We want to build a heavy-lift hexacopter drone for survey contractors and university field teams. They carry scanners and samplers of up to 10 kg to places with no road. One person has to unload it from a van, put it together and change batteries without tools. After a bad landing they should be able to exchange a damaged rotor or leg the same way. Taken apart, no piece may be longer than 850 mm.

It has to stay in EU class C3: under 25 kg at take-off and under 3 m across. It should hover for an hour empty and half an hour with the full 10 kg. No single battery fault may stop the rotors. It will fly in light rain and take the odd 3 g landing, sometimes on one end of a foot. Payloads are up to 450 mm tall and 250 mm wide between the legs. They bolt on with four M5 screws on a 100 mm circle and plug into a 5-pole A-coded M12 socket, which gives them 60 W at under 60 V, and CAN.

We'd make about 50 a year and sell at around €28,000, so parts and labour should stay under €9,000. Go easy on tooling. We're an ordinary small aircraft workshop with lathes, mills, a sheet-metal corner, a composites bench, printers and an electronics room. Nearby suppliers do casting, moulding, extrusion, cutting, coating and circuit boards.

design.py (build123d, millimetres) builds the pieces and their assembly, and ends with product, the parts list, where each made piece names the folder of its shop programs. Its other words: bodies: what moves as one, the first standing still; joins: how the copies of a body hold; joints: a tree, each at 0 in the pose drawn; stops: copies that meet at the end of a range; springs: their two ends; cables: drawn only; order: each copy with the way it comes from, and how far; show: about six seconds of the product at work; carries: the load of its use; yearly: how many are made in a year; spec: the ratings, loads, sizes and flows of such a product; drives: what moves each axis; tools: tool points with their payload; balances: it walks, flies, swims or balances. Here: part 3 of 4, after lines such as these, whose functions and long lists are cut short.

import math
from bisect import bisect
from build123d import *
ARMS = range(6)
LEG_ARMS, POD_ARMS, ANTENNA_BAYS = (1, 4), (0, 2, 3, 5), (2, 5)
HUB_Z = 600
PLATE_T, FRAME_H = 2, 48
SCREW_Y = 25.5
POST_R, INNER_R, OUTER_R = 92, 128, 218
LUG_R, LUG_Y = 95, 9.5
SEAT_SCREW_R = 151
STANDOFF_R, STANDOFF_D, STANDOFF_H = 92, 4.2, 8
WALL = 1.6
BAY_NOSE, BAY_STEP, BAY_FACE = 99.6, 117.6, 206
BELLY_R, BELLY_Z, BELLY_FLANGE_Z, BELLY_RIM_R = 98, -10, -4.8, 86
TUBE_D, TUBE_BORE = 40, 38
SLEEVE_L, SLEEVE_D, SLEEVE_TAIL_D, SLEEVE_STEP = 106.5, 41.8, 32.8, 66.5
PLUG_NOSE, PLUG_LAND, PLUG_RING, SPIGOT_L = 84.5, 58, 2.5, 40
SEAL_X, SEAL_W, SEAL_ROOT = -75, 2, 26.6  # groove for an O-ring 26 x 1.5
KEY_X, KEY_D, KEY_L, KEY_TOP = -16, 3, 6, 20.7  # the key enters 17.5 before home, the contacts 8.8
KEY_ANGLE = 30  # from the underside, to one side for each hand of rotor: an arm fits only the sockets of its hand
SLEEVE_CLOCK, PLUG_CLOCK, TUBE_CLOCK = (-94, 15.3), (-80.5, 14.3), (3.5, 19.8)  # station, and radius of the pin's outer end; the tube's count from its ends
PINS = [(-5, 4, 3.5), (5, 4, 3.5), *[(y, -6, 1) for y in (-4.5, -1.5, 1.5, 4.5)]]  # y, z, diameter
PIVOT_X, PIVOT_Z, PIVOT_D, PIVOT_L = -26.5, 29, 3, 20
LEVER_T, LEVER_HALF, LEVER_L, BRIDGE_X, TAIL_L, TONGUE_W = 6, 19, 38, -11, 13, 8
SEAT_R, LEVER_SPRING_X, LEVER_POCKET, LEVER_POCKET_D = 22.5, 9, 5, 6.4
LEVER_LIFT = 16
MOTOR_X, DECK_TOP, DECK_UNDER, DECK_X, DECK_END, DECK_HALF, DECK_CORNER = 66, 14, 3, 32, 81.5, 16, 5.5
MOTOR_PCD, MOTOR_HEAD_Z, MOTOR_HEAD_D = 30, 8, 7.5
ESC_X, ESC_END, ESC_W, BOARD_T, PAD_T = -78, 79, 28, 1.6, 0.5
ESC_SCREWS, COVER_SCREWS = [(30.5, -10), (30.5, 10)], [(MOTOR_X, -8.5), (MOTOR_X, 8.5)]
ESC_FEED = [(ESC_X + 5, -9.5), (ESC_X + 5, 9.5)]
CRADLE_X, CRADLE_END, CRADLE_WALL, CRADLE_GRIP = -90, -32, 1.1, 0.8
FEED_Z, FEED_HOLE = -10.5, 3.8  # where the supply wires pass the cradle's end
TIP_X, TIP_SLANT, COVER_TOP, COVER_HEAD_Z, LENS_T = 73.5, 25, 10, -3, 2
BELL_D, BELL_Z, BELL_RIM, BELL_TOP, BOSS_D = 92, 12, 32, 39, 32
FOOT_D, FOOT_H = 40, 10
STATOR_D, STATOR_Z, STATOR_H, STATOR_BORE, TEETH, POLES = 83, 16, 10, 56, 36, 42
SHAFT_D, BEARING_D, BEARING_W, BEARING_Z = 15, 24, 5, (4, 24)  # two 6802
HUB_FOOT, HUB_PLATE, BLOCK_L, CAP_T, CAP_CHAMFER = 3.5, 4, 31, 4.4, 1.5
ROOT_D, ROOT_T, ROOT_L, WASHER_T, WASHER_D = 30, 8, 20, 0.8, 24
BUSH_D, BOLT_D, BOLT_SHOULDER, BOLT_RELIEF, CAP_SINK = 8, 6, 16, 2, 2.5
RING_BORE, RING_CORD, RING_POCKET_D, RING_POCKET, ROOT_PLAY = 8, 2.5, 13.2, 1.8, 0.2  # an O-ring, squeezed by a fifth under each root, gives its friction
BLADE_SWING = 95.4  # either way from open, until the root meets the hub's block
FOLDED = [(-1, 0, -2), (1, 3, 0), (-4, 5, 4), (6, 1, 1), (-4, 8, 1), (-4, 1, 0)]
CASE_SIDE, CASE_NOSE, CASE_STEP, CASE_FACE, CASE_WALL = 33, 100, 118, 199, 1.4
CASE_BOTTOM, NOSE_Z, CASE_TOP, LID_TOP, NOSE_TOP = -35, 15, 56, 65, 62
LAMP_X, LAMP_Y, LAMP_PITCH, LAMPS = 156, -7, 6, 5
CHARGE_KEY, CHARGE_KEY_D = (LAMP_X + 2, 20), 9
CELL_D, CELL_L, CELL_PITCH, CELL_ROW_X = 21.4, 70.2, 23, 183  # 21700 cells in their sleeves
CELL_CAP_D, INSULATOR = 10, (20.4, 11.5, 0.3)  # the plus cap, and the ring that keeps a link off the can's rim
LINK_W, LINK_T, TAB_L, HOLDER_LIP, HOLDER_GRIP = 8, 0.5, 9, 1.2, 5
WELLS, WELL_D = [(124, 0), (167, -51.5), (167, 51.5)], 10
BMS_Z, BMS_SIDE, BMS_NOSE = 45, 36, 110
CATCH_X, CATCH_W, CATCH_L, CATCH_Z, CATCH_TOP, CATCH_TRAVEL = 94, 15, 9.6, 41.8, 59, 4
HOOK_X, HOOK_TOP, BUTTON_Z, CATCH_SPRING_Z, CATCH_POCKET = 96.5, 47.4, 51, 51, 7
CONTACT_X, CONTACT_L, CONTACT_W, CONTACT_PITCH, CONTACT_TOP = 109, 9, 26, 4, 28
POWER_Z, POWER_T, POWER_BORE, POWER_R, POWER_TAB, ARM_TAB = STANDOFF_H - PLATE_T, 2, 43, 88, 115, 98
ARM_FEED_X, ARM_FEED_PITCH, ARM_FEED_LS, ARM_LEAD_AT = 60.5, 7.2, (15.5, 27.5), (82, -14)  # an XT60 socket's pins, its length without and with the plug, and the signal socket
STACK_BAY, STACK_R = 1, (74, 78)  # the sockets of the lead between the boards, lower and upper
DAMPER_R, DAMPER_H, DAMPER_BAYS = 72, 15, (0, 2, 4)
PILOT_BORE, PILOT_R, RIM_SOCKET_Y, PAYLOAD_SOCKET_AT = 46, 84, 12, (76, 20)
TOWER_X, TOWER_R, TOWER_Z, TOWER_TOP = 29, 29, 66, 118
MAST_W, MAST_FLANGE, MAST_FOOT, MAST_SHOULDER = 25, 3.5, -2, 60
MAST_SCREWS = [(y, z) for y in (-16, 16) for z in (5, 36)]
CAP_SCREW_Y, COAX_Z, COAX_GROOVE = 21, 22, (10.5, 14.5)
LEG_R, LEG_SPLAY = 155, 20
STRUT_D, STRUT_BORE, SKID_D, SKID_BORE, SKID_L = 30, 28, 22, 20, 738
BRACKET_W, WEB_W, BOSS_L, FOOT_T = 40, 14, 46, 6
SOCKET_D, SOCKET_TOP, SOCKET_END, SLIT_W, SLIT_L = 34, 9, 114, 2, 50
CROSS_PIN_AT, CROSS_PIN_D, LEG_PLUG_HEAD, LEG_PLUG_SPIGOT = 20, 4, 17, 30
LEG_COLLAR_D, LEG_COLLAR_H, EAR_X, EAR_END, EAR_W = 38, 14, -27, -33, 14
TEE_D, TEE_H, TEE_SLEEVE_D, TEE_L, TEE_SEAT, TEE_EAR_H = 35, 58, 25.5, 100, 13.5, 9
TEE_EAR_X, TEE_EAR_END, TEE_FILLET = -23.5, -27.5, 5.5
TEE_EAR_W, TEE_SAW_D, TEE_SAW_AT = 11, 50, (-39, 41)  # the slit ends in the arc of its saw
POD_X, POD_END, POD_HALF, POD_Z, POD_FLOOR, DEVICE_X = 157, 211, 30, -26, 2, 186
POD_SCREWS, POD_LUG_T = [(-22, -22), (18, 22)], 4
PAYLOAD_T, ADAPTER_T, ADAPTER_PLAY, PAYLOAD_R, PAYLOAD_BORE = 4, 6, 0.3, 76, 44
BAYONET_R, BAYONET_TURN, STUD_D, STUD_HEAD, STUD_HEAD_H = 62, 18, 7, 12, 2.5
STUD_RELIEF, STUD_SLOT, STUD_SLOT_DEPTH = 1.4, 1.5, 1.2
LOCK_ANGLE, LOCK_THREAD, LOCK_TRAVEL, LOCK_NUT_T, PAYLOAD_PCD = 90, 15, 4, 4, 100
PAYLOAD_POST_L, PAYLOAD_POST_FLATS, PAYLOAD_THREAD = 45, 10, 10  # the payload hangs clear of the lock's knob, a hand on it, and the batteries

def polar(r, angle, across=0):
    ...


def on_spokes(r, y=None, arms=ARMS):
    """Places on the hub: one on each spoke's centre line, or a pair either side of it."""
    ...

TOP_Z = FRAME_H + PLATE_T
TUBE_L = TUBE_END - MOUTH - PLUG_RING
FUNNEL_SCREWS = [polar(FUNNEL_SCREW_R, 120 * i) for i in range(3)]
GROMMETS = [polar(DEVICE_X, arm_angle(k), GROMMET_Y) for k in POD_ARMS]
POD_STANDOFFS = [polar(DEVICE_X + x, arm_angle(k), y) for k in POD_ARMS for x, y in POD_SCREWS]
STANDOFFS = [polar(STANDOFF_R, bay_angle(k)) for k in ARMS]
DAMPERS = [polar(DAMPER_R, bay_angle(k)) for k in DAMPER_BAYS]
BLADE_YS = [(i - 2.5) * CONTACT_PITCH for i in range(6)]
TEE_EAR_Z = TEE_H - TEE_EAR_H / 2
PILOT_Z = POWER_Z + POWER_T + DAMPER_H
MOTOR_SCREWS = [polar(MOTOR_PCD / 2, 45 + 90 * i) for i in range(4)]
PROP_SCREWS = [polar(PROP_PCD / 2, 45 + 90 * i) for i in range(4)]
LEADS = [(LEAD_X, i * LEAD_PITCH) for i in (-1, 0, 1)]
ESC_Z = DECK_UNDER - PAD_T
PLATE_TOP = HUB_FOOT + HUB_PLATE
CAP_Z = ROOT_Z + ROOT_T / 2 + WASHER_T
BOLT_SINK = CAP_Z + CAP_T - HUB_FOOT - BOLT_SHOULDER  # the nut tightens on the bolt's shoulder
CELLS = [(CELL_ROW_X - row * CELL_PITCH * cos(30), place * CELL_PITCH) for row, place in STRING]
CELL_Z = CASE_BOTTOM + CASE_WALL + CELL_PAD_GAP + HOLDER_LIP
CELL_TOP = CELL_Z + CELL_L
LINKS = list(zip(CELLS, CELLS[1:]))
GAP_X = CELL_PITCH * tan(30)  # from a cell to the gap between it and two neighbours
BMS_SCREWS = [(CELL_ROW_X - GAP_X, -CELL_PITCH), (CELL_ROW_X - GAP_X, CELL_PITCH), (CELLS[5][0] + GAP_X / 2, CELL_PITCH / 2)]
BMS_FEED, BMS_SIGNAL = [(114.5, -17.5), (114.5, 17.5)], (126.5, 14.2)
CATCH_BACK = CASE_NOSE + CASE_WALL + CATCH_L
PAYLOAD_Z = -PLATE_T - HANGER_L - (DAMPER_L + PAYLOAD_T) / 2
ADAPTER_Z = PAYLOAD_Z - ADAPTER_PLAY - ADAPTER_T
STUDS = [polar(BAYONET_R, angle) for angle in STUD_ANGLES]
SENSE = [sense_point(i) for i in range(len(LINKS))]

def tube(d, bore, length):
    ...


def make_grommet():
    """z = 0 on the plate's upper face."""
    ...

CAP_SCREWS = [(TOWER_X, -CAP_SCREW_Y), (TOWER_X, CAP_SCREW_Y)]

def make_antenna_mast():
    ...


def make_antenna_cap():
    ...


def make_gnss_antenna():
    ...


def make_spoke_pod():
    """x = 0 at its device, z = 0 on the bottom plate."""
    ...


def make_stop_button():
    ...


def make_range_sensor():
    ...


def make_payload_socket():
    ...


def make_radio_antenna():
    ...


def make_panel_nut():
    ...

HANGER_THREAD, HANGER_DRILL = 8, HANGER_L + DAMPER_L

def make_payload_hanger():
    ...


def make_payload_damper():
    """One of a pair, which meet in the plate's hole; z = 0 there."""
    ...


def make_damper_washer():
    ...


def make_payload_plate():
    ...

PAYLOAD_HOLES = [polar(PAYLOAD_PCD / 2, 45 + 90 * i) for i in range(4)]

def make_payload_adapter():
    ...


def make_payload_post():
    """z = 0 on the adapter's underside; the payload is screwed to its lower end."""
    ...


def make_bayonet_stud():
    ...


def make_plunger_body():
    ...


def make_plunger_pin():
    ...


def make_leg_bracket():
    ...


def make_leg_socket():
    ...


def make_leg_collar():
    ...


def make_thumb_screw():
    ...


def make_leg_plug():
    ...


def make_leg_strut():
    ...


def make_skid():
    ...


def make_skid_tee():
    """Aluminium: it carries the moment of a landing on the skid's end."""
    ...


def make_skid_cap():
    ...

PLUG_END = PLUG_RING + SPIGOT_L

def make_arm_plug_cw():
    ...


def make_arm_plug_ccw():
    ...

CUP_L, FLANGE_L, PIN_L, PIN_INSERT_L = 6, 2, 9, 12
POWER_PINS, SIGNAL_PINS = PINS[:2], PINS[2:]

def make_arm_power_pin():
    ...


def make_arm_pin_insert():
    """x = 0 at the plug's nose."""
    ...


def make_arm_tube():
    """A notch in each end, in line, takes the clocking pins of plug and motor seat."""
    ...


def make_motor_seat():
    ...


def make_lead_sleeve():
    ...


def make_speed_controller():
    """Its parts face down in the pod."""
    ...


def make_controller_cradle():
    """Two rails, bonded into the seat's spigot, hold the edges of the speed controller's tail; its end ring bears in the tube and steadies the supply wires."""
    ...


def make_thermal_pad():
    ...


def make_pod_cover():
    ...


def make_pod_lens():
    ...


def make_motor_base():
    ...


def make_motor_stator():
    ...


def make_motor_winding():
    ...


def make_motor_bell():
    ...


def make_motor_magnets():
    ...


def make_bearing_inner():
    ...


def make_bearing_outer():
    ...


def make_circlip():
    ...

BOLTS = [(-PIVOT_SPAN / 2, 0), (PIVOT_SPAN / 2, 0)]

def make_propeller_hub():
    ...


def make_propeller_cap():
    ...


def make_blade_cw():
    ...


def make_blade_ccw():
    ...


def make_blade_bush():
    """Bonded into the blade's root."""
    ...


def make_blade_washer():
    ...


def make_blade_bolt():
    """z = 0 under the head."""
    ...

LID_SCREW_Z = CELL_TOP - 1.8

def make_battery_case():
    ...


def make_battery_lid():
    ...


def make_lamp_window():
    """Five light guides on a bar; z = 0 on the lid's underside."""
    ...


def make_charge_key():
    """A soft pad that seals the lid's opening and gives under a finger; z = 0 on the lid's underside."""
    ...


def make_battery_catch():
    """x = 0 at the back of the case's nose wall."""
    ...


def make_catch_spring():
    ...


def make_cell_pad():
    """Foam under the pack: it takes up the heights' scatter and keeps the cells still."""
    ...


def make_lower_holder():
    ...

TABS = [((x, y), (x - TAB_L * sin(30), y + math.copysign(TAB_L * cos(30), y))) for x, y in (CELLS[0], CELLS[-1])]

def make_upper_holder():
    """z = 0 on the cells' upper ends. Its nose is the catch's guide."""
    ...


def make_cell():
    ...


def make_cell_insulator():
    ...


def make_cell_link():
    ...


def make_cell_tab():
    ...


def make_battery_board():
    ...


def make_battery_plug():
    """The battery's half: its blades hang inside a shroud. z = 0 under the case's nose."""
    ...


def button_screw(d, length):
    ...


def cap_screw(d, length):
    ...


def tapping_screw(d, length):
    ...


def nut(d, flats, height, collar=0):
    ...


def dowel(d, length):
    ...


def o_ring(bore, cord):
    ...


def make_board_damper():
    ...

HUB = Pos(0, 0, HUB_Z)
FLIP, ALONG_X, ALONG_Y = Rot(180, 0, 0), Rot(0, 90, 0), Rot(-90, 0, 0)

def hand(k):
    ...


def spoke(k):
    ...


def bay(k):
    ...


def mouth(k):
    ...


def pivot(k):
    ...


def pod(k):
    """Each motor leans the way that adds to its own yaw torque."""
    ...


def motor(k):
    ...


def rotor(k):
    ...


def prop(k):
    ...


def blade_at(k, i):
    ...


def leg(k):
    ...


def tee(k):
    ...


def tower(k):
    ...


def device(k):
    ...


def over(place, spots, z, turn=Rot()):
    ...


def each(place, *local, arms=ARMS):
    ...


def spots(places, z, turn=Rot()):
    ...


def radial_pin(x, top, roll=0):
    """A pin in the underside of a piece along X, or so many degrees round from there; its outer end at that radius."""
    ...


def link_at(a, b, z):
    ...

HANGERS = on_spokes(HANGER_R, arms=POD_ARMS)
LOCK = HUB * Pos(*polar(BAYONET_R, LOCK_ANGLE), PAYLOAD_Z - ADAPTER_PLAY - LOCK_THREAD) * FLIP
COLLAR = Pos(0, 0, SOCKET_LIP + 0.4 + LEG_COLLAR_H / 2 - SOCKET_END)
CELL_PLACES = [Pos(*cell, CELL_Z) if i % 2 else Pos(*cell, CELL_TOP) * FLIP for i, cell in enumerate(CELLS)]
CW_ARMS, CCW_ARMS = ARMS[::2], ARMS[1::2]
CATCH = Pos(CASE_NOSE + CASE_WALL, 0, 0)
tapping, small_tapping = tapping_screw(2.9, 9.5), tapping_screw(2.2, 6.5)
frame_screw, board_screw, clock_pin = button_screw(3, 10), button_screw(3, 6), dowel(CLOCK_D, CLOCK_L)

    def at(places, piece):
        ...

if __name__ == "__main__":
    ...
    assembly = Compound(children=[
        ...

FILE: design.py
        *at(over(HUB, STANDOFFS + POD_STANDOFFS, -PLATE_T), tube(STANDOFF_D, 3, STANDOFF_H)),  # Standoff
        *at(over(HUB, GROMMETS, 0), make_grommet()),  # Grommet
        *at(over(HUB, STANDOFFS, POWER_Z + POWER_T), board_screw),  # Power board screw
        *at(over(HUB, STANDOFFS, BELLY_FLANGE_Z, FLIP), board_screw),  # Belly screw
        *at(over(HUB, DAMPERS, POWER_Z + POWER_T), make_board_damper()),  # Board damper
        *at(over(HUB, DAMPERS, POWER_Z, FLIP) + over(HUB, DAMPERS, PILOT_Z + BOARD_T), board_screw),  # Board damper screw
        *at(over(HUB, on_spokes(INNER_R, SCREW_Y) + on_spokes(OUTER_R, SCREW_Y), TOP_Z), frame_screw),  # Top screw
        *at(over(HUB, on_spokes(INNER_R, SCREW_Y, POD_ARMS) + on_spokes(OUTER_R, SCREW_Y, POD_ARMS), -PLATE_T, FLIP), frame_screw),  # Bottom screw
        *at(over(HUB, POD_STANDOFFS, -PLATE_T - POD_LUG_T, FLIP), frame_screw),  # Pod screw
        *at(over(HUB, on_spokes(INNER_R, SCREW_Y, LEG_ARMS) + on_spokes(OUTER_R, SCREW_Y, LEG_ARMS), -PLATE_T - FOOT_T, FLIP), cap_screw(3, 16)),  # Bracket screw
        *at(over(HUB, on_spokes(POST_R, SCREW_Y), -PLATE_T, FLIP) + over(HUB, on_spokes(POST_R, SCREW_Y) + on_spokes(LUG_R, LUG_Y), TOP_Z), tapping),  # Bay screw
        *at(over(HUB, FUNNEL_SCREWS, BELLY_Z, FLIP), tapping),  # Funnel screw
        *at(over(HUB, on_spokes(SEAT_SCREW_R), TOP_Z), tapping),  # Seat screw
        *at(each(tower, arms=ANTENNA_BAYS), make_antenna_mast()),  # Antenna mast
        *at(each(tower, Pos(0, 0, TOWER_Z), arms=ANTENNA_BAYS), make_antenna_cap()),  # Antenna cap
        *at(each(tower, Pos(TOWER_X, 0, TOWER_Z + 2), arms=ANTENNA_BAYS), make_gnss_antenna()),  # Satellite antenna
        *at(each(tower, *[Pos(MAST_FLANGE, y, z) * ALONG_X for y, z in MAST_SCREWS], arms=ANTENNA_BAYS), tapping),  # Mast screw
        *at(each(tower, *spots(CAP_SCREWS, TOWER_Z - 3, FLIP), arms=ANTENNA_BAYS), tapping),  # Antenna cap screw
        *at(each(spoke, Pos(DEVICE_X, 0, -PLATE_T), arms=POD_ARMS), make_spoke_pod()),  # Spoke pod
        device(POD_ARMS[0]) * make_range_sensor(),  # Range sensor-1
        device(POD_ARMS[1]) * make_stop_button(),  # Stop button-1
        device(POD_ARMS[2]) * make_radio_antenna(),  # Radio antenna-1
        device(POD_ARMS[3]) * make_payload_socket(),  # Payload socket-1
        *at(each(device, Pos(0, 0, POD_FLOOR), arms=POD_ARMS), make_panel_nut()),  # Panel nut
        *at(over(HUB, HANGERS, -PLATE_T), make_payload_hanger()),  # Payload hanger
        *at(over(HUB, HANGERS, 0) + over(HUB, HANGERS, -PLATE_T - HANGER_DRILL - 1, FLIP), button_screw(4, 8)),  # Hanger screw
        *at(over(HUB, HANGERS, PAYLOAD_Z + PAYLOAD_T / 2) + over(HUB, HANGERS, PAYLOAD_Z + PAYLOAD_T / 2, FLIP), make_payload_damper()),  # Payload damper
        *at(over(HUB, HANGERS, -PLATE_T - HANGER_DRILL - 1), make_damper_washer()),  # Damper washer
        HUB * Pos(0, 0, PAYLOAD_Z) * make_payload_plate(),  # Payload plate-1
        HUB * Pos(0, 0, ADAPTER_Z) * make_payload_adapter(),  # Payload adapter-1
        *at(over(HUB, STUDS, ADAPTER_Z + ADAPTER_T), make_bayonet_stud()),  # Bayonet stud
        *at(over(HUB, PAYLOAD_HOLES, ADAPTER_Z), make_payload_post()),  # Payload post
        LOCK * make_plunger_body(),  # Lock plunger body-1
        LOCK * make_plunger_pin(),  # Lock plunger pin-1
        LOCK * Pos(0, 0, ADAPTER_T - LOCK_THREAD) * nut(8, 13, LOCK_NUT_T),  # Lock nut-1
        *at(each(spoke, Pos(LEG_R, 0, -PLATE_T), arms=LEG_ARMS), make_leg_bracket()),  # Leg bracket
        *at(each(leg, Pos(0, 0, -SOCKET_TOP), arms=LEG_ARMS), make_leg_socket()),  # Leg socket
        *at(each(leg, Pos(0, -BRACKET_W / 2, -CROSS_PIN_AT) * ALONG_Y, arms=LEG_ARMS), dowel(CROSS_PIN_D, BRACKET_W)),  # Cross pin
        *at(each(leg, COLLAR, arms=LEG_ARMS), make_leg_collar()),  # Leg collar
        *at(each(leg, COLLAR * Pos(EAR_X, -EAR_W / 2, 0) * Rot(90, 0, 0), arms=LEG_ARMS), make_thumb_screw()),  # Thumb screw
        *at(each(leg, Pos(0, 0, -SOCKET_TOP), arms=LEG_ARMS), make_leg_plug()),  # Leg plug
        *at(each(tee, Pos(0, 0, TEE_SEAT), arms=LEG_ARMS), make_leg_strut()),  # Leg strut
        *at(each(tee, arms=LEG_ARMS), make_skid_tee()),  # Skid tee
        *at(each(tee, Pos(TEE_EAR_X, -TEE_EAR_W / 2, TEE_EAR_Z) * Rot(90, 0, 0), arms=LEG_ARMS), cap_screw(3, 16)),  # Tee screw
        *at(each(tee, Pos(TEE_EAR_X, TEE_EAR_W / 2, TEE_EAR_Z) * ALONG_Y, arms=LEG_ARMS), nut(3, 5.5, 2.4, 1.6)),  # Tee nut
        *at(each(tee, Pos(0, -SKID_L / 2, 0) * ALONG_Y, arms=LEG_ARMS), make_skid()),  # Skid
        *at(each(tee, *[Rot(side * 90, 0, 0) * Pos(0, 0, SKID_L / 2) for side in (-1, 1)], arms=LEG_ARMS), make_skid_cap()),  # Skid cap
        *at(each(mouth, arms=CW_ARMS), make_arm_plug_cw()),  # Arm plug CW
        *at(each(mouth, arms=CCW_ARMS), make_arm_plug_ccw()),  # Arm plug CCW
        *at(each(mouth, Pos(-PLUG_NOSE, 0, 0)), make_arm_pin_insert()),  # Arm pin insert
        *at(each(mouth, *[Pos(-PLUG_NOSE, y, z) for y, z, _ in POWER_PINS]), make_arm_power_pin()),  # Arm power pin
        *at(each(mouth, Pos(SEAL_X, 0, 0) * ALONG_X), o_ring(26, 1.5)),  # Plug seal
        *at([mouth(k) * radial_pin(KEY_X, KEY_TOP, hand(k) * KEY_ANGLE) for k in ARMS], dowel(KEY_D, KEY_L)),  # Key pin
        *at(each(pod, Pos(-TUBE_L, 0, 0) * ALONG_X), make_arm_tube()),  # Arm tube
        *at(each(pod, *[radial_pin(x, TUBE_CLOCK[1]) for x in (TUBE_CLOCK[0] - TUBE_L, -TUBE_CLOCK[0])]), clock_pin),  # Tube pin
        *at(each(pod), make_motor_seat()),  # Motor seat
        *at(each(pod, *spots(LEADS, DECK_UNDER)), make_lead_sleeve()),  # Lead sleeve
        *at(each(pod, Pos(0, 0, ESC_Z)), make_thermal_pad()),  # Thermal pad
        *at(each(pod, Pos(0, 0, ESC_Z) * FLIP), make_speed_controller()),  # Speed controller
        *at(each(pod, *spots(ESC_SCREWS, ESC_Z - BOARD_T, FLIP)), cap_screw(2.5, 8)),  # Controller screw

        *at(each(pod), make_controller_cradle()),  # Controller cradle
        *at(each(pod), make_pod_cover()),  # Pod cover
        *at(each(pod), make_pod_lens()),  # Pod lens
        *at(each(pod, *spots(COVER_SCREWS, COVER_HEAD_Z, FLIP)), cap_screw(3, 12)),  # Cover screw
        *at(each(motor, *spots(MOTOR_SCREWS, MOTOR_HEAD_Z - DECK_TOP, FLIP)), cap_screw(4, 14)),  # Motor screw
        *at(each(motor), make_motor_base()),  # Motor base
        *at(each(motor, Pos(0, 0, STATOR_Z)), make_motor_stator()),  # Motor stator
        *at(each(motor, Pos(0, 0, STATOR_Z + STATOR_H / 2)), make_motor_winding()),  # Motor winding
        *at(each(motor, *[Pos(0, 0, z) for z in BEARING_Z]), make_bearing_outer()),  # Motor bearing outer ring
        *at(each(rotor, *[Pos(0, 0, z) for z in BEARING_Z]), make_bearing_inner()),  # Motor bearing inner ring
        *at(each(rotor), make_motor_bell()),  # Motor bell
        *at(each(rotor, Pos(0, 0, STATOR_Z - 1)), make_motor_magnets()),  # Motor magnets
        *at(each(rotor, Pos(0, 0, BEARING_Z[0] - 1.05)), make_circlip()),  # Motor circlip
        *at(each(prop), make_propeller_hub()),  # Propeller hub
        *at(each(prop, Pos(0, 0, CAP_Z)), make_propeller_cap()),  # Propeller cap
        *at(each(prop, *spots(PROP_SCREWS, CAP_Z + CAP_T - CAP_SINK)), button_screw(3, 25)),  # Propeller screw
        *at(each(prop, *spots(BOLTS, CAP_Z + CAP_T - BOLT_SINK)), make_blade_bolt()),  # Blade bolt
        *at(each(prop, *spots(BOLTS, HUB_FOOT, FLIP)), tube(10, 5.3, 1)),  # Nut washer
        *at(each(prop, *spots(BOLTS, HUB_FOOT - 1, FLIP)), nut(5, 8, 4.7, 1.5)),  # Blade nut
        *at(each(prop, *spots(BOLTS, PLATE_TOP + (ROOT_PLAY - RING_POCKET) / 2)), o_ring(RING_BORE, RING_CORD)),  # Friction ring
        *at(each(prop, *spots(BOLTS, PLATE_TOP + ROOT_PLAY), *spots(BOLTS, CAP_Z - WASHER_T)), make_blade_washer()),  # Blade washer
        *at([blade_at(k, i) for k in ARMS for i in (0, 1)], make_blade_bush()),  # Blade bush
        *at([blade_at(k, i) for k in CW_ARMS for i in (0, 1)], make_blade_cw()),  # Blade CW
        *at([blade_at(k, i) for k in CCW_ARMS for i in (0, 1)], make_blade_ccw()),  # Blade CCW
        *at(each(bay), make_battery_case()),  # Battery case
        *at(each(bay), make_battery_lid()),  # Battery lid
        *at(each(bay, Pos(LAMP_X, 0, LID_TOP - WALL)), make_lamp_window()),  # Lamp window
        *at(each(bay, Pos(*CHARGE_KEY, LID_TOP - WALL)), make_charge_key()),  # Charge key
        *at(each(bay, *spots(WELLS, LID_SCREW_Z, FLIP)), tapping_screw(2.9, 13)),  # Lid screw
        *at(each(bay, CATCH), make_battery_catch()),  # Battery catch
        *at(each(bay, Pos(CATCH_BACK - CATCH_POCKET, 0, CATCH_SPRING_Z) * ALONG_X), make_catch_spring()),  # Catch spring
        *at(each(bay, Pos(CONTACT_X, 0, NOSE_Z)), make_battery_plug()),  # Battery plug
        *at(each(bay, Pos(0, 0, CASE_BOTTOM + CASE_WALL)), make_cell_pad()),  # Cell pad
        *at(each(bay, Pos(0, 0, CELL_Z)), make_lower_holder()),  # Lower holder
        *at(each(bay, Pos(0, 0, CELL_TOP)), make_upper_holder()),  # Upper holder
        *at(each(bay, *CELL_PLACES), make_cell()),  # Cell
        *at(each(bay, *[cell * Pos(0, 0, CELL_L - INSULATOR[2]) for cell in CELL_PLACES]), make_cell_insulator()),  # Cell insulator
        *at(each(bay, *[link_at(a, b, CELL_TOP if i % 2 else CELL_Z - LINK_T) for i, (a, b) in enumerate(LINKS)]), make_cell_link()),  # Cell link
        *at(each(bay, *[link_at(a, b, CELL_TOP) for a, b in TABS]), make_cell_tab()),  # Cell tab
        *at(each(bay, Pos(0, 0, BMS_Z)), make_battery_board()),  # Battery board
        *at(each(bay, *spots(BMS_SCREWS, BMS_Z + BOARD_T)), small_tapping),  # Battery board screw
    ])


# ---- The product
def point(place, x=0, y=0, z=0):
    return [round(v, 3) for v in (place * Pos(x, y, z)).position]


def way(place, x=0, y=0, z=0):
    return [round(v, 6) for v in (place * Pos(x, y, z)).position - place.position]


def of(name, k=0, count=1):
    """The copies of a piece that belong to the k-th unit."""
    if name in ("Arm sleeve", "Arm plug", "Blade"):
        name, k = f"{name} {'CCW' if k in CCW_ARMS else 'CW'}", k // 2
    return [f"{name}-{k * count + i + 1}" for i in range(count)]


def one(name, k=0):
    return of(name, k)[0]


def blade_of(k, i):
    return of("Blade", k, 2)[i]


def made(name, material, finish, **more):
    return {name: {"folder": name.lower().replace(" ", "_"), "material": material, "finish": finish, **more}}


def thread(male, d, pitch, start, end):
    return {"male": male, "d": d, "pitch": pitch, "from": list(start), "to": list(end)}


def bought(name, what, material, finish, grams, **more):
    return {name: {"bought": what, "material": material, "finish": finish, "grams": grams, **more}}


ALLOY, HARD_ALLOY, NYLON = "aluminium 6061-T6", "aluminium 7075-T6", "PA12"
ANODISED, GREY, SLATE, CARBON = "#26282c anodised", "#46525a plastic", "#454b5e plastic", "#3a3d44 plastic"
MOTOR = "brushless outrunner motor 8310, 100 KV, 12S, 30 A peak, 36 teeth, 42 poles"
ARM_CONTACTS = "round blind-mate contact insert 25 mm, keyed, with floating contacts: 2 x 40 A, 3 signal poles and a sprung last-mate pin"
BATTERY_CONTACTS = "shrouded battery blade connector, 6 poles, 4 mm pitch, 2 x 40 A and CAN, floating 0.7"
CARBON_BLADE = "carbon folding propeller blade for 30 inch, root 30 x 8, in balanced pairs"
PLUNGER = "index plunger M8x1, pin 4, travel 4, no rest position"
PANEL_THREAD = [thread(True, 12, 1, (0, 0, 0), (0, 0, 10))]

# Screws in tapped metal go in with medium threadlocker, and all boards are conformally coated
pieces = {
    **made("Bottom plate", ALLOY, ANODISED), **made("Top plate", HARD_ALLOY, ANODISED),
    **made("Inner bulkhead", ALLOY, ANODISED), **made("Outer bulkhead", ALLOY, ANODISED),
    **made("Arm sleeve CW", HARD_ALLOY, ANODISED), **made("Arm sleeve CCW", HARD_ALLOY, ANODISED), **made("Arm plug CW", HARD_ALLOY, ANODISED), **made("Arm plug CCW", HARD_ALLOY, ANODISED),
    **made("Latch seat", NYLON, "black plastic"), **made("Latch lever", ALLOY, ANODISED), **made("Lever spring", "stainless steel 304", "stainless steel"),
    **made("Battery bay", NYLON, GREY), **made("Antenna bay", NYLON, GREY), **made("Funnel", NYLON, "#3b424c paint"),
    **made("Belly cover", NYLON, GREY), **made("Spoke pod", NYLON, GREY),
    **made("Antenna mast", NYLON, GREY), **made("Antenna cap", NYLON, GREY),
    **made("Power board", "FR4", "green"), **made("Flight controller", "FR4", "green"), **made("Speed controller", "FR4", "green"), **made("Battery board", "FR4", "green"),
    **made("Payload hanger", ALLOY, ANODISED), **made("Payload plate", ALLOY, ANODISED),
    **made("Payload adapter", ALLOY, ANODISED, threads=[thread(False, 4, 0.7, (*at, 0), (*at, ADAPTER_T)) for at in STUDS]),
    **made("Bayonet stud", "stainless steel 303", "stainless steel", threads=[thread(True, 4, 0.7, (0, 0, -STUD_RELIEF), (0, 0, -ADAPTER_T))]),
    **made("Leg bracket", ALLOY, ANODISED), **made("Leg socket", HARD_ALLOY, ANODISED), **made("Leg collar", ALLOY, ANODISED), **made("Leg plug", ALLOY, ANODISED),
    **made("Skid tee", ALLOY, ANODISED), **made("Controller cradle", NYLON, "black plastic"),
    **made("Motor seat", ALLOY, ANODISED), **made("Thermal pad", "silicone", "#9a9da0 rubber"), **made("Pod cover", NYLON, CARBON), **made("Pod lens", "resin", "clear"),
    **made("Propeller hub", ALLOY, ANODISED), **made("Propeller cap", ALLOY, ANODISED),
    **made("Blade bush", "phosphor bronze", "bronze"), **made("Blade washer", "acetal (POM)", "black plastic"),
    **made("Battery case", "PC-ABS V0", SLATE), **made("Battery lid", NYLON, SLATE), **made("Lamp window", "resin", "clear"),
    **made("Battery catch", NYLON, "#4f7fe0 plastic"), **made("Catch spring", "stainless steel 304", "stainless steel"),
    **made("Lower holder", NYLON, "white plastic"), **made("Upper holder", NYLON, "white plastic"),
    **made("Cell link", "copper", "copper"), **made("Cell tab", "copper", "copper"), **made("Cell pad", "foam", "black rubber"),
    **bought("Arm tube", f"roll-wrapped carbon fibre tube {TUBE_D} x {TUBE_BORE}, cut to {TUBE_L:.0f} and notched", "carbon fibre", CARBON, 101),
    **bought("Blade CW", CARBON_BLADE + ", clockwise", "carbon fibre", CARBON, 46), **bought("Blade CCW", CARBON_BLADE + ", anticlockwise", "carbon fibre", CARBON, 46),
    **bought("Frame dowel", "hollow dowel 4 x 3.1 x 4.5, stainless", "stainless steel", "stainless steel", 0.2), **bought("Bracket dowel", "hollow dowel 4 x 3.1 x 6.5, stainless", "stainless steel", "stainless steel", 0.25),
    **bought("Payload post", f"hexagon spacer M5 x {PAYLOAD_POST_L}, male and female, {PAYLOAD_POST_FLATS} across flats, aluminium", "aluminium", ANODISED, 10,
             threads=[thread(True, 5, 0.8, (0, 0, 0), (0, 0, ADAPTER_T)), thread(False, 5, 0.8, (0, 0, -PAYLOAD_POST_L), (0, 0, PAYLOAD_THREAD - PAYLOAD_POST_L))]),
    **bought("Cell insulator", "self-adhesive fish-paper ring for 21700 cells, 20.4 x 11.5 x 0.3", "card", "#4c6b55 paint", 0.08),
    **bought("Charge key", "rubber switch cap 9 mm, with flange and stem", "rubber EPDM", "#33384a rubber", 0.5),
    **bought("Leg strut", f"roll-wrapped carbon fibre tube {STRUT_D} x {STRUT_BORE}, cut to length", "carbon fibre", CARBON, 82),
    **bought("Skid", f"roll-wrapped carbon fibre tube {SKID_D} x {SKID_BORE}, cut to {SKID_L}", "carbon fibre", CARBON, 75),
    **bought("Skid cap", "rubber end cap for 22 mm tube", "rubber EPDM", "black rubber", 5.5),
    **bought("Motor base", MOTOR, "aluminium", ANODISED, 52, threads=[thread(False, 4, 0.7, (*at, 0), (*at, FOOT_H - 1)) for at in MOTOR_SCREWS]),
    **bought("Motor stator", MOTOR, "electrical steel", "#4c6b55 paint", 92), **bought("Motor winding", MOTOR, "copper", "copper", 48),
    **bought("Motor bell", MOTOR, "aluminium", ANODISED, 58, threads=[thread(False, 3, 0.5, (*at, BELL_TOP), (*at, BELL_TOP - 8)) for at in PROP_SCREWS]),
    **bought("Motor magnets", MOTOR, "neodymium and steel", "nickel", 52),
    "Motor bearing outer ring": {"bought": "BEARING 6802"}, "Motor bearing inner ring": {"bought": "BEARING 6802"},
    **bought("Motor circlip", "shaft circlip DIN 471 15 x 1, groove 14.3 x 1.1", "spring steel", "blackened spring steel", 0.7, flexible=True),
    **bought("Cell", "lithium-ion cell 21700, 3.6 V, 6 Ah, 40 A", "nickel-plated steel", "#7d8fa3 plastic", 70),
    **bought("Arm socket insert", ARM_CONTACTS + ", sockets", "PA6-GF30", "black plastic", 11), **bought("Arm pin insert", ARM_CONTACTS + ", pins", "PA6-GF30", "black plastic", 7),
    **bought("Arm power socket", ARM_CONTACTS + ", sockets", "brass", "gold", 2.5), **bought("Arm power pin", ARM_CONTACTS + ", pins", "brass", "gold", 3),
    **bought("Battery socket", BATTERY_CONTACTS + ", female, for boards", "PA6-GF30 and gilt brass", "black plastic", 6), **bought("Battery plug", BATTERY_CONTACTS + ", male", "PA6-GF30", "black plastic", 6),
    **bought("Satellite antenna", "helical multiband GNSS antenna 27 x 44, 3.3 V", "PC", "black plastic", 18),
    **bought("Range sensor", "time-of-flight range sensor, 5 V, M12 barrel", "PC", "black plastic", 6, threads=PANEL_THREAD),
    **bought("Stop button", "short sealed latching switch M12, normally closed, 2 A", "stainless steel", "stainless steel", 8, threads=PANEL_THREAD),
    **bought("Radio antenna", "puck antenna 868 MHz and 2.4 GHz, M12 stud", "PC", "black plastic", 12, threads=PANEL_THREAD),
    **bought("Payload socket", "circular connector M12, A-coded, 5 poles, panel socket, 60 V, 4 A", "brass", "nickel", 12, threads=PANEL_THREAD),
    **bought("Panel nut", "thin panel nut M12x1, hexagon 14, 2 thick, brass", "brass", "nickel", 1, threads=[thread(False, 12, 1, (0, 0, 0), (0, 0, 2))]),
    **bought("Payload damper", "anti-vibration collar bush 16 x 4.3, for a 7 mm sleeve", "silicone", "black rubber", 0.9),
    **bought("Grommet", "rubber grommet for a 20 mm hole, 20 x 15, 2 mm panel", "rubber", "black rubber", 2, flexible=True),
    **bought("Lead sleeve", "silicone sleeving 5 x 3, cut to 11", "silicone", "black rubber", 0.15),
    **bought("Damper washer", "large washer 4.3 x 16 x 1, stainless", "stainless steel", "stainless steel", 1.5),
    **bought("Board damper", "anti-vibration standoff 8 x 15, two tapped holes M3", "rubber-bonded brass", "black rubber", 2, threads=[thread(False, 3, 0.5, (0, 0, z0), (0, 0, z1)) for z0, z1 in ((0, 5.5), (DAMPER_H, DAMPER_H - 5.5))]),
    **bought("Lock plunger body", PLUNGER, "zinc steel", "zinc steel", 6, threads=[thread(True, 8, 1, (0, 0, -1), (0, 0, -LOCK_THREAD))]), **bought("Lock plunger pin", PLUNGER, "steel", "black", 6),
    **bought("Thumb screw", "knurled thumb screw M4 x 14, with collar, head 12 x 7.5", "stainless steel", "blackened stainless steel", 5, threads=[thread(True, 4, 0.7, (0, 0, 0), (0, 0, -14))]),
    **bought("Blade bolt", "low-head shoulder screw 6 x 16, M5, stainless", "stainless steel", "stainless steel", 6.5, threads=[thread(True, 5, 0.8, (0, 0, -BOLT_SHOULDER - BOLT_RELIEF), (0, 0, -BOLT_SHOULDER - 9.5))]),
    "Propeller screw": {"bought": "ISO7380 M3x25", "finish": "blackened stainless steel"}, "Plug seal": {"bought": "ORING 26x1.5"}, "Friction ring": {"bought": f"ORING {RING_BORE}x{RING_CORD}"},
    **{name: {"bought": size, "finish": "stainless steel"} for size, names in {
        "ISO7380 M3x6": ("Power board screw", "Belly screw", "Board damper screw"), "ISO7380 M3x10": ("Top screw", "Bottom screw", "Pod screw"), "ISO7380 M4x8": ("Hanger screw",),
        "ISO4762 M3x16": ("Bracket screw", "Tee screw"), "ISO4762 M3x12": ("Cover screw",), "ISO4762 M2.5x8": ("Controller screw",), "ISO4762 M4x14": ("Motor screw",),
        "TAPPING 2.9x9.5": ("Bay screw", "Funnel screw", "Seat screw", "Mast screw", "Antenna cap screw"), "TAPPING 2.9x13": ("Lid screw",), "TAPPING 2.2x6.5": ("Battery board screw",),
        "ISO10511 M3": ("Tee nut",), "ISO7040 M5": ("Blade nut",), "ISO2338 3x20": ("Latch pin",), "ISO2338 3x6": ("Key pin",), "ISO2338 2x4": ("Insert pin", "Tube pin"), "ISO2338 4x40": ("Cross pin",),
        "STANDOFF M3x8": ("Standoff",), "ISO7089 M5": ("Nut washer",), "ISO4035 M8x1": ("Lock nut",)}.items() for name in names},
}

bodies, joints, stops, springs, drives, cables = {"hub": ["Bottom plate-1"]}, [], [], [], [], []
joins = [[name, "Bottom plate-1", "press"] for name in of("Standoff", 0, 14)] + [[name, "Bottom plate-1", "snap"] for name in of("Grommet", 0, 4)]
UP, DOWN = [0, 0, 1], [0, 0, -1]


def units(k, *counts):
    """Copies of the k-th unit, from names and from (name, count) pairs."""
    return [copy for item in counts for copy in (of(item, k) if isinstance(item, str) else of(item[0], k, item[1]))]


def socket_dowels(k):
    """Two in the top edges of a socket's bulkheads, then two in their bottom edges."""
    return of("Frame dowel", k, 2) + (of("Bracket dowel", LEG_ARMS.index(k), 2) if k in LEG_ARMS else of("Frame dowel", len(ARMS) + POD_ARMS.index(k), 2))


def cable(d, finish, body, *through):
    """through: a place, a point on it and the cable's direction there."""
    cables.append({"d": d, "finish": finish, "through": [[body, point(place, *spot), way(place, *heading)] for place, spot, heading in through]})


for k in ARMS:
    n = k + 1
    arm, spinner, latch, battery, catch = (f"{name} {n}" for name in ("arm", "rotor", "arm latch", "battery", "battery catch"))
    bodies[arm] = units(k, "Arm plug", "Arm pin insert", ("Arm power pin", 2), "Plug seal", "Key pin", "Arm tube", "Motor seat", ("Lead sleeve", 3), "Thermal pad", "Speed controller", ("Controller screw", 2), "Pod cover", "Pod lens",
                        ("Cover screw", 2), ("Motor screw", 4), "Motor base", "Motor stator", "Motor winding", ("Motor bearing outer ring", 2), ("Tube pin", 2), "Controller cradle") + of("Insert pin", k, 2)[1:]
    bodies[spinner] = units(k, "Motor bell", "Motor magnets", "Motor circlip", ("Motor bearing inner ring", 2), "Propeller hub", "Propeller cap", ("Propeller screw", 4), ("Blade bolt", 2), ("Nut washer", 2), ("Blade nut", 2),
                            ("Friction ring", 2), ("Blade washer", 4))
    bodies[latch], bodies[catch] = units(k, "Latch lever", "Latch pin"), of("Battery catch", k)
    bodies[battery] = units(k, "Battery case", "Battery lid", "Lamp window", "Charge key", ("Lid screw", 3), "Catch spring", "Battery plug", "Cell pad", "Lower holder", "Upper holder", ("Cell", 12), ("Cell insulator", 12),
                            ("Cell link", 11), ("Cell tab", 2), "Battery board", ("Battery board screw", 3))
    joints += [
        {"name": latch, "type": "hinge", "on": "hub", "moves": latch, "at": point(pivot(k)), "axis": way(pivot(k), y=1), "range": [0, LEVER_LIFT]},
        {"name": arm, "type": "slide", "on": "hub", "moves": arm, "at": point(mouth(k)), "axis": way(mouth(k), x=1), "range": [0, 100], "comes_out": True, "after": {latch: LEVER_LIFT}, "holds_by": [one("Latch lever", k), one("Arm plug", k)]},
        {"name": spinner, "type": "hinge", "on": arm, "moves": spinner, "at": point(motor(k)), "axis": way(motor(k), z=hand(k))},
        {"name": battery, "type": "slide", "on": "hub", "moves": battery, "at": point(bay(k), x=CELLS[1][0]), "axis": UP, "range": [0, 90], "comes_out": True, "after": {catch: CATCH_TRAVEL}, "holds_by": [one("Battery catch", k), "Top plate-1"]},
        {"name": catch, "type": "slide", "on": battery, "moves": catch, "at": point(bay(k), CATCH_BACK, 0, CATCH_SPRING_Z), "axis": way(bay(k), x=1), "range": [0, CATCH_TRAVEL]},
    ]
    stops += [{"joint": latch, "at": end, "between": [one("Latch lever", k), one("Latch seat", k)]} for end in (0, LEVER_LIFT)]
    stops += [{"joint": catch, "at": end, "between": [one("Battery catch", k), one(wall, k)]} for end, wall in ((0, "Battery case"), (CATCH_TRAVEL, "Upper holder"))]
    for i, opened in enumerate((180, 0)):
        name, now = f"blade {n}{'ab'[i]}", 90 + FOLDED[k][1 + i]
        ends = [round(opened - now + side * BLADE_SWING, 1) for side in (-1, 1)]
        bodies[name] = [blade_of(k, i), one("Blade bush", 2 * k + i)]
        joints.append({"name": name, "type": "hinge", "on": spinner, "moves": name, "at": point(blade_at(k, i)), "axis": way(prop(k), z=1), "range": ends, "holds_by": [one("Blade washer", 4 * k + i), blade_of(k, i)]})
        stops += [{"joint": name, "at": end, "between": [blade_of(k, i), one("Propeller hub", k)]} for end in ends]
        joins.append([*bodies[name], "glue"])
    drives.append({"joint": spinner, "by": [one("Motor stator", k), one("Motor magnets", k)], "rated": 1.8, "peak": 2.85, "speed": 3300 * 6})
    springs += [
        {"copy": one("Lever spring", k), "from": ["hub", point(pivot(k), LEVER_SPRING_X, 0, SEAT_R - PIVOT_Z)], "to": [latch, point(pivot(k), LEVER_SPRING_X, 0, LEVER_POCKET - LEVER_T / 2)]},
        {"copy": one("Catch spring", k), "from": [battery, point(bay(k), CATCH_BACK + CATCH_TRAVEL, 0, CATCH_SPRING_Z)], "to": [catch, point(bay(k), CATCH_BACK - CATCH_POCKET, 0, CATCH_SPRING_Z)]},
    ]
    joins += [[one(a, k), one(b, k), how] for a, b, how in (
        ("Arm sleeve", "Inner bulkhead", "glue"), ("Arm sleeve", "Outer bulkhead", "glue"), ("Arm socket insert", "Arm sleeve", "glue"), ("Latch seat", "Arm sleeve", "glue"), ("Latch pin", "Latch lever", "press"),
        ("Arm plug", "Arm tube", "glue"), ("Motor seat", "Arm tube", "glue"), ("Arm pin insert", "Arm plug", "glue"), ("Key pin", "Arm plug", "press"), ("Pod lens", "Pod cover", "glue"),
        ("Motor circlip", "Motor bell", "snap"), ("Lamp window", "Battery lid", "glue"), ("Charge key", "Battery lid", "glue"), ("Battery plug", "Battery case", "glue"), ("Cell pad", "Battery case", "glue"),
        ("Controller cradle", "Motor seat", "glue"))]
    joins += [[pin, one(seat, k), "press"] for pin, seat in zip(units(k, ("Insert pin", 2), ("Tube pin", 2)) + socket_dowels(k), ("Arm sleeve", "Arm plug", "Arm plug", "Motor seat", *2 * ("Inner bulkhead", "Outer bulkhead")))]
    joins += [[ring, cell, "glue"] for ring, cell in zip(of("Cell insulator", k, 12), of("Cell", k, 12))]
    joins += [[ring, one("Motor base", k), "press"] for ring in of("Motor bearing outer ring", k, 2)] + [[ring, one("Motor bell", k), "press"] for ring in of("Motor bearing inner ring", k, 2)]
    joins += [[sleeve, one("Motor seat", k), "press"] for sleeve in of("Lead sleeve", k, 3)]
    joins.append([one("Battery socket", k), "Power board-1", "solder"])
    joins += [[link, one("Cell", 12 * k + i + j), "weld"] for i, link in enumerate(of("Cell link", k, 11)) for j in (0, 1)]  # laser spot welds
    joins += [[tab, one("Cell", 12 * k + i), "weld"] for tab, i in zip(of("Cell tab", k, 2), (0, 11))]

for j in range(2):
    joins += [[one(a, j), one(b, j), how] for a, b, how in (
        ("Leg socket", "Leg bracket", "glue"), ("Cross pin", "Leg bracket", "press"), ("Leg collar", "Leg socket", "clamp"), ("Leg socket", "Leg strut", "clamp"), ("Leg plug", "Leg strut", "glue"),
        ("Skid tee", "Leg strut", "glue"), ("Skid", "Skid tee", "glue"), ("Satellite antenna", "Antenna mast", "glue"))]  # the tee's screw draws its slit shut on the bond
    joins += [[cap, one("Skid", j), "press"] for cap in of("Skid cap", j, 2)]

bodies["payload adapter"], bodies["payload lock"] = ["Payload adapter-1", *of("Bayonet stud", 0, 3), *of("Payload post", 0, 4), "Lock plunger body-1", "Lock nut-1"], ["Lock plunger pin-1"]
BAYONET_END = round(BAYONET_TURN + math.degrees((STUD_HEAD + 1 - STUD_D) / 2 / BAYONET_R), 1)
joints += [
    {"name": "payload bayonet", "type": "hinge", "on": "hub", "moves": "payload adapter", "at": [0, 0, HUB_Z + PAYLOAD_Z], "axis": UP, "range": [0, BAYONET_END], "after": {"payload lock": LOCK_TRAVEL},
     "holds_by": ["Lock plunger pin-1", "Payload plate-1"]},
    {"name": "payload lock", "type": "slide", "on": "payload adapter", "moves": "payload lock", "at": point(LOCK), "axis": DOWN, "range": [0, LOCK_TRAVEL], "holds_by": ["Lock plunger body-1", "Lock plunger pin-1"]},
]
stops += [{"joint": "payload bayonet", "at": end, "between": ["Bayonet stud-1", "Payload plate-1"]} for end in (0, BAYONET_END)]

# Supply rails
#   VBAT  43.2 V (50.4 full), 160 A peak: six batteries in parallel on the power board, each through its two 20 A fuses side by side, its switches and blade contacts (27 A each).
#         A battery precharges the bus through 25 ohm, and keeps its charge switch open until current flows out of it. Each arm has two 20 A fuses of its own: a short there stops one motor.
#   5 V   2 x 1 A: two converters on the power board, joined by diodes; feeds the flight controller and the range sensor.
#   3.3 V 1 A: converter on the flight controller; feeds processor, sensors, receivers, radios and both satellite antennas.
#   12 V  0.3 A, and 3.3 V 0.1 A from it: two converters on each speed controller; feed its gate drivers, processor and position lamps.
#   5 V   0.2 A, and 3.3 V from it: a converter on each battery board, which its cell monitor shuts down in storage and when the cells are flat; the charge key wakes it.
# Loads
#   Rotors 1 to 6: each motor (30 A peak) has three phase leads to its speed controller, which has two 2.5 mm2 wires, through the arm's 40 A contacts, to an XT60 plug on the power board.
#   Each arm's four-core lead carries its socket's own throttle line (two-way DShot), the enable line, a signal ground and the seated line, without which the motor doesn't start.
#   A command goes to a socket, not to an arm, so arms of one hand interchange. The rotor's angle is read from back-EMF; there is no brake, encoder or fan.
#   Stop button: two-core lead to the flight controller; it opens the enable line, which cuts the supply of all gate drivers. It locks the motors out while people work on the aircraft;
#   turning rotors are stopped from a distance, by the radio's stop command, which drops the same line.
#   Range sensor: four-core lead to the flight controller. Satellite and radio antennas: coaxial leads to it; the two RTK receivers give the heading.
#   Payload socket: fused VBAT and a CAN bus of its own from the power board. A flat 15-core lead loops round the flight controller's rim, down to the power board.
#   Batteries: tabs and eleven sense wires to the battery board, and two power wires and a CAN lead from it to the blade plug. Only they and the flight controller are on that bus, all with 60 V transceivers and a TVS array at the connector.
RED, BLACK, SIGNAL = "red rubber", "black rubber", "grey plastic"
X, Y, Z, INWARD, DROP = (1, 0, 0), (0, 1, 0), (0, 0, 1), (-1, 0, 0), (0, 0, -1)
POWER_TOP, PILOT_TOP = POWER_Z + POWER_T, PILOT_Z + BOARD_T
SLACK_X, SLACK_L = 75, 310
CUPS, PLUG_CUPS = -SLEEVE_L - CUP_L, PIN_INSERT_L + CUP_L - PLUG_NOSE


def slack(k, r, turns, start):
    """Loose turns in the arm's tube: enough to draw the speed controller out of its pod."""
    pitch = SLACK_L / turns
    return [(mouth(k), (SLACK_X + pitch * i / 4, *polar(r, start + 90 * i)), (pitch / (2 * math.pi * r), *polar(1, start + 90 * i + 90))) for i in range(4 * turns + 1)]


for k in ARMS:
    arm, battery = f"arm {k + 1}", f"battery {k + 1}"
    for colour, (y, z, _), pad in zip((BLACK, RED), POWER_PINS, ESC_FEED):
        # A lead runs straight where its plug is, and ends at the socket's mouth
        cable(3.4, colour, "hub", *[(spoke(k), (ARM_FEED_X + length, math.copysign(ARM_FEED_PITCH / 2, y), POWER_TOP + 4.3), X) for length in ARM_FEED_LS], (mouth(k), (CUPS, y, z), X))
        cable(3.4, colour, arm, (mouth(k), (PLUG_CUPS, y, z), X), (mouth(k), (PLUG_END, y, z), X), *slack(k, 13, 3, 180 * (y < 0)),
              *[(pod(k), (x, pad[1], FEED_Z), X) for x in (CRADLE_X - 4, CRADLE_X + 5)], (pod(k), (*pad, ESC_Z - BOARD_T), Z))
    cable(3, SIGNAL, "hub", (spoke(k), (ARM_LEAD_AT[0] + 3, ARM_LEAD_AT[1], POWER_TOP + 2), X), (mouth(k), (CUPS, 0, PINS[2][1]), X))
    cable(3, SIGNAL, arm, (mouth(k), (PLUG_CUPS, 0, PINS[2][1]), X), (mouth(k), (PLUG_END, 0, PINS[2][1]), X), *slack(k, 6.5, 6, 270), (pod(k), (CRADLE_X - 4, 0, ESC_Z - BOARD_T - 2), X), (pod(k), (ESC_X + 1, 0, ESC_Z - BOARD_T - 2), X))
    for x, y in LEADS:
        cable(2.8, BLACK, arm, (pod(k), (x, y, DECK_TOP + FOOT_H - 2), DROP), (pod(k), (x, y, ESC_Z), DROP))
    for colour, y, feed, (_, tab) in zip((BLACK, RED), (BLADE_YS[0], BLADE_YS[-1]), BMS_FEED, TABS):
        cable(3.2, colour, battery, (bay(k), (CONTACT_X + 3, y * 1.1, CONTACT_TOP), Z), (bay(k), (*feed, BMS_Z), Z))
        cable(3.2, colour, battery, (bay(k), (*tab, CELL_TOP + LINK_T), Z), (bay(k), (*tab, BMS_Z), Z))
    cable(1.8, SIGNAL, battery, (bay(k), (CONTACT_X + 2, BLADE_YS[3], CONTACT_TOP), Z), (bay(k), (118, 7.5, 35.5), (0.75, 0.6, 0.27)), (bay(k), (*BMS_SIGNAL, BMS_Z), Z))
    for i, ((a, b), (x, y)) in enumerate(zip(LINKS, SENSE)):
        if i % 2:
            cable(0.6, SIGNAL, battery, (bay(k), (x, y, CELL_TOP + LINK_T), Z), (bay(k), (x, y, BMS_Z), Z))
        else:
            dx, dy = ((spot - (p + q) / 2) / (GAP_X / 2) for spot, p, q in zip((x, y), a, b))
            reach = GAP_X / 2 - LINK_W / 2
            cable(0.6, SIGNAL, battery, (bay(k), (x - reach * dx, y - reach * dy, CELL_Z - 0.4), (dx, dy, 0)), (bay(k), (x, y, CELL_Z + 2.3), Z), (bay(k), (x, y, BMS_Z), Z))


def through_spoke(k, side, end):
    """Past the sleeve, through the inner bulkhead's cable way, to a socket at a board's rim."""
    return [(spoke(k), (INNER_R + 14, side * 27.2, 21), INWARD), (spoke(k), (INNER_R - 10, side * 27, 22), INWARD), (spoke(k), (102, side * 18, (22 + end[2]) / 2 + 1), (-0.8, -side * 0.6, 0)), (spoke(k), end, INWARD)]


for k, d in zip(POD_ARMS, (2.4, 2.4, 1.4, 2.8)):
    end = (PAYLOAD_SOCKET_AT[0] + 4.5, PAYLOAD_SOCKET_AT[1], POWER_TOP + 3) if k == POD_ARMS[3] else (PILOT_R - 2, RIM_SOCKET_Y, PILOT_TOP + 2)
    cable(d, BLACK, "hub", (device(k), (0, 0, 13), Z), (spoke(k), (DEVICE_X - 1, 10, 1), (-0.15, 0.8, 0.58)), (spoke(k), (DEVICE_X - 14, 26, 11), (-0.9, 0.25, 0.35)), *through_spoke(k, 1, end))
for k in ANTENNA_BAYS:
    gap, after = (CASE_FACE + BAY_FACE - WALL) / 2, (k + 1) % 6
    cable(1.4, BLACK, "hub", (tower(k), (TOWER_X, 0, TOWER_Z - 6), DROP), (tower(k), (12, -1, 38), (-0.75, 0, -0.66)), (tower(k), (0, 0, COAX_Z + 3), (-0.6, 0.1, -0.8)), (bay(k), (gap, 5, 16), (-0.05, 0.7, -0.7)),
          (bay(k), (gap, 22, 12.5), Y), (bay(k), (gap, 60, 12.5), Y), (spoke(after), (204, -34.5, 13), (-0.6, 0.8, 0)), (spoke(after), (190, -27.5, 13), INWARD), *through_spoke(after, -1, (PILOT_R - 3, -RIM_SOCKET_Y, PILOT_TOP + 1.2)))
LOOP_R = (PILOT_TOP - POWER_TOP) / 2
cable(1, SIGNAL, "hub", *[(bay(STACK_BAY), (x, 0, POWER_TOP + 2 + rise), heading) for x, rise, heading in (
    (STACK_R[0] + 3, 0, X), (PILOT_R, 0, X), (PILOT_R + LOOP_R, LOOP_R, Z), (PILOT_R, 2 * LOOP_R, INWARD), (STACK_R[1] + 3, 2 * LOOP_R, INWARD))])


def put(copies, heading=None, travel=60, **more):
    step = {"put": [copies] if isinstance(copies, str) else copies, **more}
    return {**step, "from": heading, "travel": travel} if heading else step


def group(name, *steps):
    return {"group": name, "steps": list(steps)}


def socket_steps(k):
    out, back, top = way(mouth(k), x=1), way(mouth(k), x=-1), way(mouth(k), z=1)
    return group(f"socket {k + 1}", put(one("Arm sleeve", k)), put(one("Insert pin", 2 * k), way(mouth(k), z=-1), 20), put(one("Outer bulkhead", k), back, 120), put(one("Inner bulkhead", k), back, 30),
                 put(socket_dowels(k)[:2], UP, 20), put(socket_dowels(k)[2:], DOWN, 20), put(units(k, "Arm socket insert", ("Arm power socket", 2)), out, 120), put(one("Latch seat", k), top, 30))


def arm_steps(k):
    out, back, top, under = way(pod(k), x=1), way(pod(k), x=-1), way(pod(k), z=1), way(pod(k), z=-1)
    n = k + 1
    lower, upper = ([one(f"Motor bearing {ring} ring", 2 * k + i) for ring in ("outer", "inner")] for i in (0, 1))
    return [
        # A sleeve through the empty lower seat backs the upper bearing's inner ring while the bell is pressed in; the lower bearing follows, pressed on both rings.
        # The motor is bought whole; these steps are its own maker's
        group(f"motor {n}", put(one("Motor base", k)), put(units(k, "Motor stator", "Motor winding"), top), put(upper, top), put(units(k, "Motor bell", "Motor magnets"), top), put(lower, under),
              put(one("Motor circlip", k), under, 20)),
        group(f"cover {n}", put(one("Pod cover", k)), put(one("Pod lens", k), out, 20)),
        group(f"pod {n}", put(one("Motor seat", k)), put(one("Tube pin", 2 * k + 1), under, 20), put(of("Lead sleeve", k, 3), top, 20), put(f"@motor {n}", top), put(of("Motor screw", k, 4), under), put(one("Thermal pad", k), under),
              put(one("Speed controller", k), path=[way(pod(k), x=5 - ESC_X), way(pod(k), z=-40)]), put(of("Controller screw", k, 2), under), put(one("Controller cradle", k), back),
              put(f"@cover {n}", path=[way(pod(k), x=4.3), way(pod(k), z=-40)]), put(of("Cover screw", k, 2), under)),
        group(f"plug {n}", put(one("Arm plug", k)), put(one("Key pin", k), way(mouth(k) * Rot(hand(k) * KEY_ANGLE, 0, 0), z=-1), 20), put(one("Insert pin", 2 * k + 1), way(mouth(k), z=-1), 20),
              put(one("Tube pin", 2 * k), under, 20), put(one("Plug seal", k), back, 20), put(units(k, "Arm pin insert", ("Arm power pin", 2)), back, 40)),
        group(f"arm {n}", put(one("Arm tube", k)), put(f"@plug {n}", back), put(f"@pod {n}", out, 10 - CRADLE_X)),
        put(f"@arm {n}", out, 110), put(one("Lever spring", k), way(mouth(k), z=1), 20), put(one("Latch lever", k), way(mouth(k), z=1), 30), put(one("Latch pin", k), way(mouth(k), y=1), 40),
        *[group(f"blade {n}{'ab'[i]}", put(blade_of(k, i)), put(one("Blade bush", 2 * k + i), under, 20)) for i in (0, 1)],
        group(f"propeller {n}", put(one("Propeller hub", k)), put(of("Friction ring", k, 2), top), put(of("Blade washer", k, 4)[:2], top), put(f"@blade {n}a", top), put(f"@blade {n}b", top), put(of("Blade washer", k, 4)[2:], top),
              put(one("Propeller cap", k), top), put(of("Blade bolt", k, 2), top), put(of("Nut washer", k, 2), under), put(of("Blade nut", k, 2), under)),
        # Each propeller is balanced whole, to 10 g mm: an arm's first bending mode lies near the rotor's speed in hover
        put(f"@propeller {n}", top), put(of("Propeller screw", k, 4), top),
    ]
